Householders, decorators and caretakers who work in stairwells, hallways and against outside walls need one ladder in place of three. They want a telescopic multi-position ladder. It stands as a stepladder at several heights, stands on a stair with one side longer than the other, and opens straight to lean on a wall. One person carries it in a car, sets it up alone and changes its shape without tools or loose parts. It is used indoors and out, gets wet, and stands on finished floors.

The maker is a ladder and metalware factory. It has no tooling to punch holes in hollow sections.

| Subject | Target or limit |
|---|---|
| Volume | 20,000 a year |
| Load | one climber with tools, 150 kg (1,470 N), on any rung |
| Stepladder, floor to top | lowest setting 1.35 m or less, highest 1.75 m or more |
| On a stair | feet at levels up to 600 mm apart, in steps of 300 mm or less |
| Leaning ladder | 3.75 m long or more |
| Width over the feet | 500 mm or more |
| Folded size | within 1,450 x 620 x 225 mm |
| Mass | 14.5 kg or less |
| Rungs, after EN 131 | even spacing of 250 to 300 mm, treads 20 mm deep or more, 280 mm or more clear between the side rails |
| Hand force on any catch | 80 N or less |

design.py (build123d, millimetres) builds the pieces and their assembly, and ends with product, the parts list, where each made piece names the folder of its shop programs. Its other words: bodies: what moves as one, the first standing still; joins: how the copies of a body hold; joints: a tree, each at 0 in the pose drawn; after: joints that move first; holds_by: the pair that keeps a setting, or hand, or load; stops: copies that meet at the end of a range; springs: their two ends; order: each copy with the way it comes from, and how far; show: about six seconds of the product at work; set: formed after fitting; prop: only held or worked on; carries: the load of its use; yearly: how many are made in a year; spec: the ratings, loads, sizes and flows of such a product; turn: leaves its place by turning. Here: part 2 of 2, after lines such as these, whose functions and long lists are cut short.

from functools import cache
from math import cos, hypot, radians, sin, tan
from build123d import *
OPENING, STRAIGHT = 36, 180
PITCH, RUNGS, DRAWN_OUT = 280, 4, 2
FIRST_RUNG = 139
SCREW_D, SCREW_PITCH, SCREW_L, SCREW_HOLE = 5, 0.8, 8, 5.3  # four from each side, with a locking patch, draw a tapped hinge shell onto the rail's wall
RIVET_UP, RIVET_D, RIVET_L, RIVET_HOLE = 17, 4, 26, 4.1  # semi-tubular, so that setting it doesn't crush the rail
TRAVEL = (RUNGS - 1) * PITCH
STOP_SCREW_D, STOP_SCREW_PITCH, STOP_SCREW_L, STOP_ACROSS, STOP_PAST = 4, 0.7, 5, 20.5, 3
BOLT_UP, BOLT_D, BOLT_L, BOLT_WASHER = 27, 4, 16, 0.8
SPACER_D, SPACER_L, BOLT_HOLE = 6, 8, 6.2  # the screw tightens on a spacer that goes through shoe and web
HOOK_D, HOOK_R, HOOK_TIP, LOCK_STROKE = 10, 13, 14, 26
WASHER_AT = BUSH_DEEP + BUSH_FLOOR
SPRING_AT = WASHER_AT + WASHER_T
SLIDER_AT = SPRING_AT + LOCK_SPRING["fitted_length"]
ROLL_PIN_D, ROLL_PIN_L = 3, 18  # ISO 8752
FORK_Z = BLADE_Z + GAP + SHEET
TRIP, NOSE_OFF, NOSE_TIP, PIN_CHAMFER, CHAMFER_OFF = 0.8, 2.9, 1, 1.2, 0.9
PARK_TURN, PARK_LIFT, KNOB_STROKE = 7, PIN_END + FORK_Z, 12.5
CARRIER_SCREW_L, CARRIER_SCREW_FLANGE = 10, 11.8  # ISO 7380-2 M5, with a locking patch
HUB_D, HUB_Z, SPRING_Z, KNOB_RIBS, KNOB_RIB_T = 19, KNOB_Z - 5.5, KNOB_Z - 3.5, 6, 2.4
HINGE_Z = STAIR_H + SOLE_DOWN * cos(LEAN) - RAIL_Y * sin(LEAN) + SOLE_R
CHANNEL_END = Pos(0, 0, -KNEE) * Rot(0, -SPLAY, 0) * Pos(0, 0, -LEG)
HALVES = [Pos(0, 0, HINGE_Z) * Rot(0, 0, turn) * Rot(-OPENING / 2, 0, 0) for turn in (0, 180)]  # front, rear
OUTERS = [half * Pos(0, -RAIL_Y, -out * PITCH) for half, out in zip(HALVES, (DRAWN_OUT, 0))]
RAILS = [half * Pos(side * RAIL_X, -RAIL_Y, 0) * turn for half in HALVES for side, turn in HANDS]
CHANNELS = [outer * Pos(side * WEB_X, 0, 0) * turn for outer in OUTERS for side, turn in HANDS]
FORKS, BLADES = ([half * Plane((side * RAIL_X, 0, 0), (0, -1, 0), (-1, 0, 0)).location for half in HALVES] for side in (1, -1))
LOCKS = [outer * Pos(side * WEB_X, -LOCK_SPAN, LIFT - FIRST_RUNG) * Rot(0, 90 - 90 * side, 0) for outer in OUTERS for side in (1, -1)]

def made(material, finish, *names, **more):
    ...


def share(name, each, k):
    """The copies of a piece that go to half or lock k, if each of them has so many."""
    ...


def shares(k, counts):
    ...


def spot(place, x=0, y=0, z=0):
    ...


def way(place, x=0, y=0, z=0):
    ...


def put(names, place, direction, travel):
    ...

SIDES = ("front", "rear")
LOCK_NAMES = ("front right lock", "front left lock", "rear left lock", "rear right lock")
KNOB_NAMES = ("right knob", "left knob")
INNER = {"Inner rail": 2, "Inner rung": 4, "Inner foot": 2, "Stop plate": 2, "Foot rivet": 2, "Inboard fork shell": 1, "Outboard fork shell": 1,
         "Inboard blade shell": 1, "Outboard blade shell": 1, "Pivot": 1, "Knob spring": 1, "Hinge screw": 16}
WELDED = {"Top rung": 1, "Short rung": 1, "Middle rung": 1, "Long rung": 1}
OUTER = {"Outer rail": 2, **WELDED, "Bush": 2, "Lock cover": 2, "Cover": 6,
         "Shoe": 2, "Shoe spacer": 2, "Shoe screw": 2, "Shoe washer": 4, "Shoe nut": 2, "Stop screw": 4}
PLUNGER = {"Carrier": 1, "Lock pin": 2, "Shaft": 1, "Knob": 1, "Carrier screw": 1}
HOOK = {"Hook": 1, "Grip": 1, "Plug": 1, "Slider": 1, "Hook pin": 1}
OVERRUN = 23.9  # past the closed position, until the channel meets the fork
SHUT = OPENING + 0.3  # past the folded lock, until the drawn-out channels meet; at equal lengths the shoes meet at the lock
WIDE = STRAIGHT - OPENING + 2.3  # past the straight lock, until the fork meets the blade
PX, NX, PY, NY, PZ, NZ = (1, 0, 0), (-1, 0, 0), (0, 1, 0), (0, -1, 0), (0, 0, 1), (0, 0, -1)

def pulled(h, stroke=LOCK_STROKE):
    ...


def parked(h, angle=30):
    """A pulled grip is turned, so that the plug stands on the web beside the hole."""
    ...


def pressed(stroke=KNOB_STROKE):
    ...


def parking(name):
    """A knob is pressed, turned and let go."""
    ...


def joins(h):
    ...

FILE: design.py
def groups(h):
    half, fork, n = HALVES[h], FORKS[h], h + 1
    inner = [{"put": share("Inner rail", 2, h)}, put(share("Inner rung", 4, h), half, PX, 380),
             put(share("Inner foot", 2, h), half, NZ, 40), *[put([f"{name}-{k + 1}"], RAILS[k], PX, 30) for k in (2 * h, 2 * h + 1) for name in ("Stop plate", "Foot rivet")]]
    carrier = [{"put": [f"Carrier-{n}"]}, put(share("Lock pin", 2, h), fork, NZ, 20)]
    knob = [{"put": [f"Shaft-{n}"]}, put([f"Knob-{n}"], fork, NZ, 20)]
    hinge = [{"put": [f"Outboard fork shell-{n}"]}, put([f"Outboard blade shell-{2 - h}"], fork, PZ, 30), put([f"Inboard blade shell-{2 - h}"], fork, PZ, 30),
             put([f"Inboard fork shell-{n}"], fork, PZ, 30), put([f"Pivot-{n}"], fork, NZ, 30), put([f"Knob spring-{n}"], fork, NZ, 40),
             put([f"@knob {n}"], fork, NZ, 60), put([f"@carrier {n}"], fork, PZ, 40), put([f"Carrier screw-{n}"], fork, PZ, 20)]
    outer = [{"put": share("Outer rail", 2, h)}, put(shares(h, WELDED), half, NY, 40), put(share("Cover", 6, h), half, NY, 40)]
    locks = []
    for k in (2 * h, 2 * h + 1):
        end, lock = CHANNELS[k] * CHANNEL_END, LOCKS[k]
        washers = share("Shoe washer", 2, k)
        outer += [put([f"Shoe-{k + 1}"], end, NZ, 60), *[put([name], end, PX, 30) for name in (f"Shoe spacer-{k + 1}", washers[0], f"Shoe screw-{k + 1}")],
                  *[put([name], end, NX, 40) for name in (washers[1], f"Shoe nut-{k + 1}")]]
        locks.append({"group": LOCK_NAMES[k], "steps": [{"put": [f"Hook-{k + 1}"]}, put([f"Grip-{k + 1}"], lock, PX, 140),
                      *[put([f"{name}-{k + 1}"], lock, NX, 110) for name in ("Plug", "Bush", "Hook washer", "Lock spring", "Slider")], put([f"Hook pin-{k + 1}"], lock, PZ, 30)]})
    return [{"group": f"{SIDES[h]} inner section", "steps": inner}, {"group": f"carrier {n}", "steps": carrier}, {"group": f"knob {n}", "steps": knob},
            {"group": f"hinge {n}", "steps": hinge}, {"group": f"{SIDES[h]} outer section", "steps": outer}, *locks]


def finishing(h):
    """The hinge screws, then the outer section from the foot end, its stop screws, then its locks, pushed home and pegged by their covers."""
    rails = (2 * h, 2 * h + 1)
    return [*[put(share("Hinge screw", 4, 2 * k + n), RAILS[k], side, 30) for k in rails for n, side in enumerate((PX, NX))],
            put([f"@{SIDES[h]} outer section"], HALVES[h], NZ, 1200), *[put(share("Stop screw", 2, k), CHANNELS[k], PX, 30) for k in rails],
            *[put([f"@{LOCK_NAMES[k]}"], LOCKS[k], PX, 110) for k in rails],
            put(share("Lock cover", 2, h), HALVES[h], NY, 40)]


RATED = 1470  # newtons: 150 kg
ALUMINIUM = "aluminium 6061-T6"
product = {
    "name": "Telescopic multi-position ladder, 4 x 4 rungs",
    "yearly": 20000,
    "pieces": {
        **made(ALUMINIUM, "aluminium", "Inner rail", "Outer rail", "Top rung", "Short rung", "Middle rung", "Long rung", "Stop plate"),
        **made("aluminium 6061-T4", "aluminium", "Inner rung", set=True),
        **made("rubber EPDM", "black rubber", "Inner foot"),
        **made("TPU", "black rubber", "Shoe"),
        **made("PA6", "black plastic", "Cover", "Lock cover", "Bush", "Slider"),
        **made("PA6-GF30", "#77797a plastic", "Grip"),
        **made("structural steel S500MC", "zinc steel", "Inboard fork shell", "Outboard fork shell", "Inboard blade shell", "Outboard blade shell"),
        **made("structural steel S355", "zinc steel", "Carrier"),
        **made("cold-heading steel C10C", "zinc steel", "Pivot", set=True),
        **made("cold-heading steel C10C", "zinc steel", "Shaft", "Plug"),
        **made("bolt steel 23MnB4", "zinc steel", "Lock pin", set=True),
        **made("mild steel S235", "zinc steel", "Hook"),
        **made("zinc", "zinc", "Knob"),
        **made("spring steel", "zinc steel", "Knob spring", "Lock spring"),
        "Hinge screw": {"bought": f"ISO7380 M{SCREW_D}x{SCREW_L}", "finish": "zinc steel"},
        "Carrier screw": {"bought": f"flanged button head screw ISO 7380-2 M{SCREW_D} x {CARRIER_SCREW_L}", "material": "steel", "finish": "zinc steel",
                          "threads": [{"male": True, "d": SCREW_D, "pitch": SCREW_PITCH, "from": [0, 0, 0], "to": [0, 0, -CARRIER_SCREW_L]}]},
        "Shoe spacer": {"bought": f"spacer sleeve for M{BOLT_D}, {SPACER_D} x {SPACER_L}", "material": "steel", "finish": "zinc steel"},
        "Shoe screw": {"bought": f"ISO7380 M{BOLT_D}x{BOLT_L}", "finish": "zinc steel"},
        "Shoe washer": {"bought": f"ISO7089 M{BOLT_D}"},
        "Shoe nut": {"bought": f"ISO10511 M{BOLT_D}"},
        "Stop screw": {"bought": f"button head screw M{STOP_SCREW_D} x {STOP_SCREW_L}", "material": "steel", "finish": "zinc steel",
                       "threads": [{"male": True, "d": STOP_SCREW_D, "pitch": STOP_SCREW_PITCH, "from": [0, 0, 0], "to": [0, 0, -STOP_SCREW_L]}]},
        "Foot rivet": {"bought": f"semi-tubular rivet DIN 6791, {RIVET_D} x {RIVET_L}", "material": "steel", "finish": "zinc steel", "set": True},
        "Hook washer": {"bought": f"ISO7089 M{HOOK_D}"},
        "Hook pin": {"bought": f"spring pin ISO 8752, {ROLL_PIN_D} x {ROLL_PIN_L}", "material": "spring steel", "finish": "zinc steel"},
        "Stair": {"bought": "set of three steps", "prop": True, "material": "plywood", "finish": "#e6e6e8 paint"},
    },
    "bodies": {
        "rear outer": [*shares(1, OUTER), "Stair-1"], "rear inner": shares(1, INNER), "front inner": shares(0, INNER), "front outer": shares(0, OUTER),
        **{name: shares(h, PLUNGER) for h, name in enumerate(KNOB_NAMES)},
        **{f"{name} seat": shares(k, {"Hook washer": 1, "Lock spring": 1}) for k, name in enumerate(LOCK_NAMES)},
        **{name: shares(k, HOOK) for k, name in enumerate(LOCK_NAMES)},
    },
    "joins": [*joins(0), *joins(1), *[[shoe, "Stair-1", "rests"] for shoe in share("Shoe", 2, 1)]],
    "joints": [
        # Both plugs of a side press on the inner rails between the settings, and at each setting catch in the rails' windows, which the inner rungs line
        {"name": "rear slide", "type": "slide", "on": "rear outer", "moves": "rear inner", "at": spot(OUTERS[1], z=-FIRST_RUNG), "axis": way(HALVES[1], *PZ),
         "range": [-OVERRUN, TRAVEL + STOP_PAST], "after": {**pulled(0), "front slide": -PITCH, **pulled(1)}, "holds_by": ["Plug-3", "Inner rail-3"]},
        {"name": "fold", "type": "hinge", "on": "rear inner", "moves": "front inner", "at": [0, 0, HINGE_Z], "axis": NX,
         "range": [-SHUT, WIDE], "after": {**pulled(1), "rear slide": TRAVEL, **pressed()}, "holds_by": ["Lock pin-1", "Outboard blade shell-2"]},
        {"name": "front slide", "type": "slide", "on": "front inner", "moves": "front outer", "at": spot(OUTERS[0], z=-FIRST_RUNG), "axis": way(HALVES[0], *NZ),
         "range": [-DRAWN_OUT * PITCH - OVERRUN, TRAVEL - DRAWN_OUT * PITCH + STOP_PAST], "after": {**pulled(1), "rear slide": PITCH + STOP_PAST, **pulled(0)}, "holds_by": ["Plug-1", "Inner rail-1"]},
        *[{"name": name, "type": "turn-slide", "on": f"{SIDES[h]} inner", "moves": name, "at": spot(FORKS[h]), "axis": way(FORKS[h], *PZ),
           "range": {"slide": [0, KNOB_STROKE], "turn": [0, PARK_TURN]}, "after": {f"{name}.slide": PARK_LIFT}} for h, name in enumerate(KNOB_NAMES)],
        *[{"name": f"{name} turn", "type": "hinge", "on": f"{SIDES[k // 2]} outer", "moves": f"{name} seat", "at": spot(LOCKS[k], -WASHER_AT), "axis": way(LOCKS[k], *PX),
           "after": {name: LOCK_STROKE}, "holds_by": "hand"} for k, name in enumerate(LOCK_NAMES)],
        *[{"name": name, "type": "slide", "on": f"{name} seat", "moves": name, "at": spot(LOCKS[k]), "axis": way(LOCKS[k], *PX), "range": [0, LOCK_STROKE]}
          for k, name in enumerate(LOCK_NAMES)],
    ],
    "stops": [
        {"joint": "fold", "at": -SHUT, "between": ["Outer rail-1", "Outer rail-4"]},
        {"joint": "fold", "at": WIDE, "between": ["Outboard fork shell-1", "Outboard blade shell-2"]},
        {"joint": "rear slide", "at": -OVERRUN, "between": ["Outer rail-3", "Outboard fork shell-2"]},
        {"joint": "front slide", "at": -DRAWN_OUT * PITCH - OVERRUN, "between": ["Outer rail-1", "Outboard fork shell-1"]},
        {"joint": "rear slide", "at": TRAVEL + STOP_PAST, "between": ["Stop plate-3", "Stop screw-5"]},
        {"joint": "front slide", "at": TRAVEL - DRAWN_OUT * PITCH + STOP_PAST, "between": ["Stop plate-1", "Stop screw-1"]},
        *[{"joint": f"{name}.slide", "at": at, "between": [f"{a}-{h + 1}", f"{b}-{h + 1}"]} for h, name in enumerate(KNOB_NAMES)
          for at, a, b in ((0, "Carrier", "Inboard fork shell"), (KNOB_STROKE, "Knob", "Pivot"))],
        *[{"joint": name, "at": at, "between": [f"{a}-{k + 1}", f"{b}-{k + 1}"]} for k, name in enumerate(LOCK_NAMES)
          for at, a, b in ((0, "Grip", "Bush"), (LOCK_STROKE, "Slider", "Hook washer"))],
    ],
    "springs": [
        *[{"copy": f"Knob spring-{h + 1}", "from": [f"{SIDES[h]} inner", spot(FORKS[h], z=-FORK_Z)], "to": [name, spot(FORKS[h], z=-SPRING_Z)]}
          for h, name in enumerate(KNOB_NAMES)],
        *[{"copy": f"Lock spring-{k + 1}", "from": [f"{name} seat", spot(LOCKS[k], -SPRING_AT)], "to": [name, spot(LOCKS[k], -SLIDER_AT)]}
          for k, name in enumerate(LOCK_NAMES)],
    ],
    "order": [
        *groups(0), *groups(1),
        {"put": ["@rear inner section"]}, put(["@hinge 1", "@hinge 2"], HALVES[1], PZ, 100), put(["@front inner section"], HALVES[0], NZ, 100),
        *finishing(1), *finishing(0), {"put": ["Stair-1"], "from": [0, 0, -1], "travel": 600},
    ],
    "show": [
        {"move": pulled(0), "seconds": 0.4}, {"move": parked(0), "seconds": 0.3}, {"move": {"front slide": -DRAWN_OUT * PITCH}, "seconds": 1},
        {"move": parked(0, 0), "seconds": 0.2}, {"move": pulled(0, 0), "seconds": 0.2},
        *parking(KNOB_NAMES[0]), *parking(KNOB_NAMES[1]),
        {"move": {"fold": PARK_TURN, **{f"{name}.turn": 0 for name in KNOB_NAMES}}, "seconds": 0.2}, {"move": {"fold": PARK_TURN + 4, **pressed(PARK_LIFT + TRIP)}, "seconds": 0.1},
        {"move": {"fold": STRAIGHT - OPENING}, "seconds": 1.4}, {"move": pressed(0), "seconds": 0.2},
        {"move": pulled(1), "seconds": 0.4}, {"move": {"rear slide": 2 * PITCH}, "seconds": 1}, {"move": pulled(1, 0), "seconds": 0.3},
    ],
    "carries": [{"on": ["Inner rung-2"], "newtons": RATED}, {"on": ["Long rung-1"], "newtons": RATED}],  # one climber, on either rung
    # Its own weight and the rated load halfway up the longest leaning ladder, at 65 degrees; the four pins bear this when locked, and it drives nothing
    "spec": {"loads": [{"joint": "fold", "newton_metres": 675}]},
}
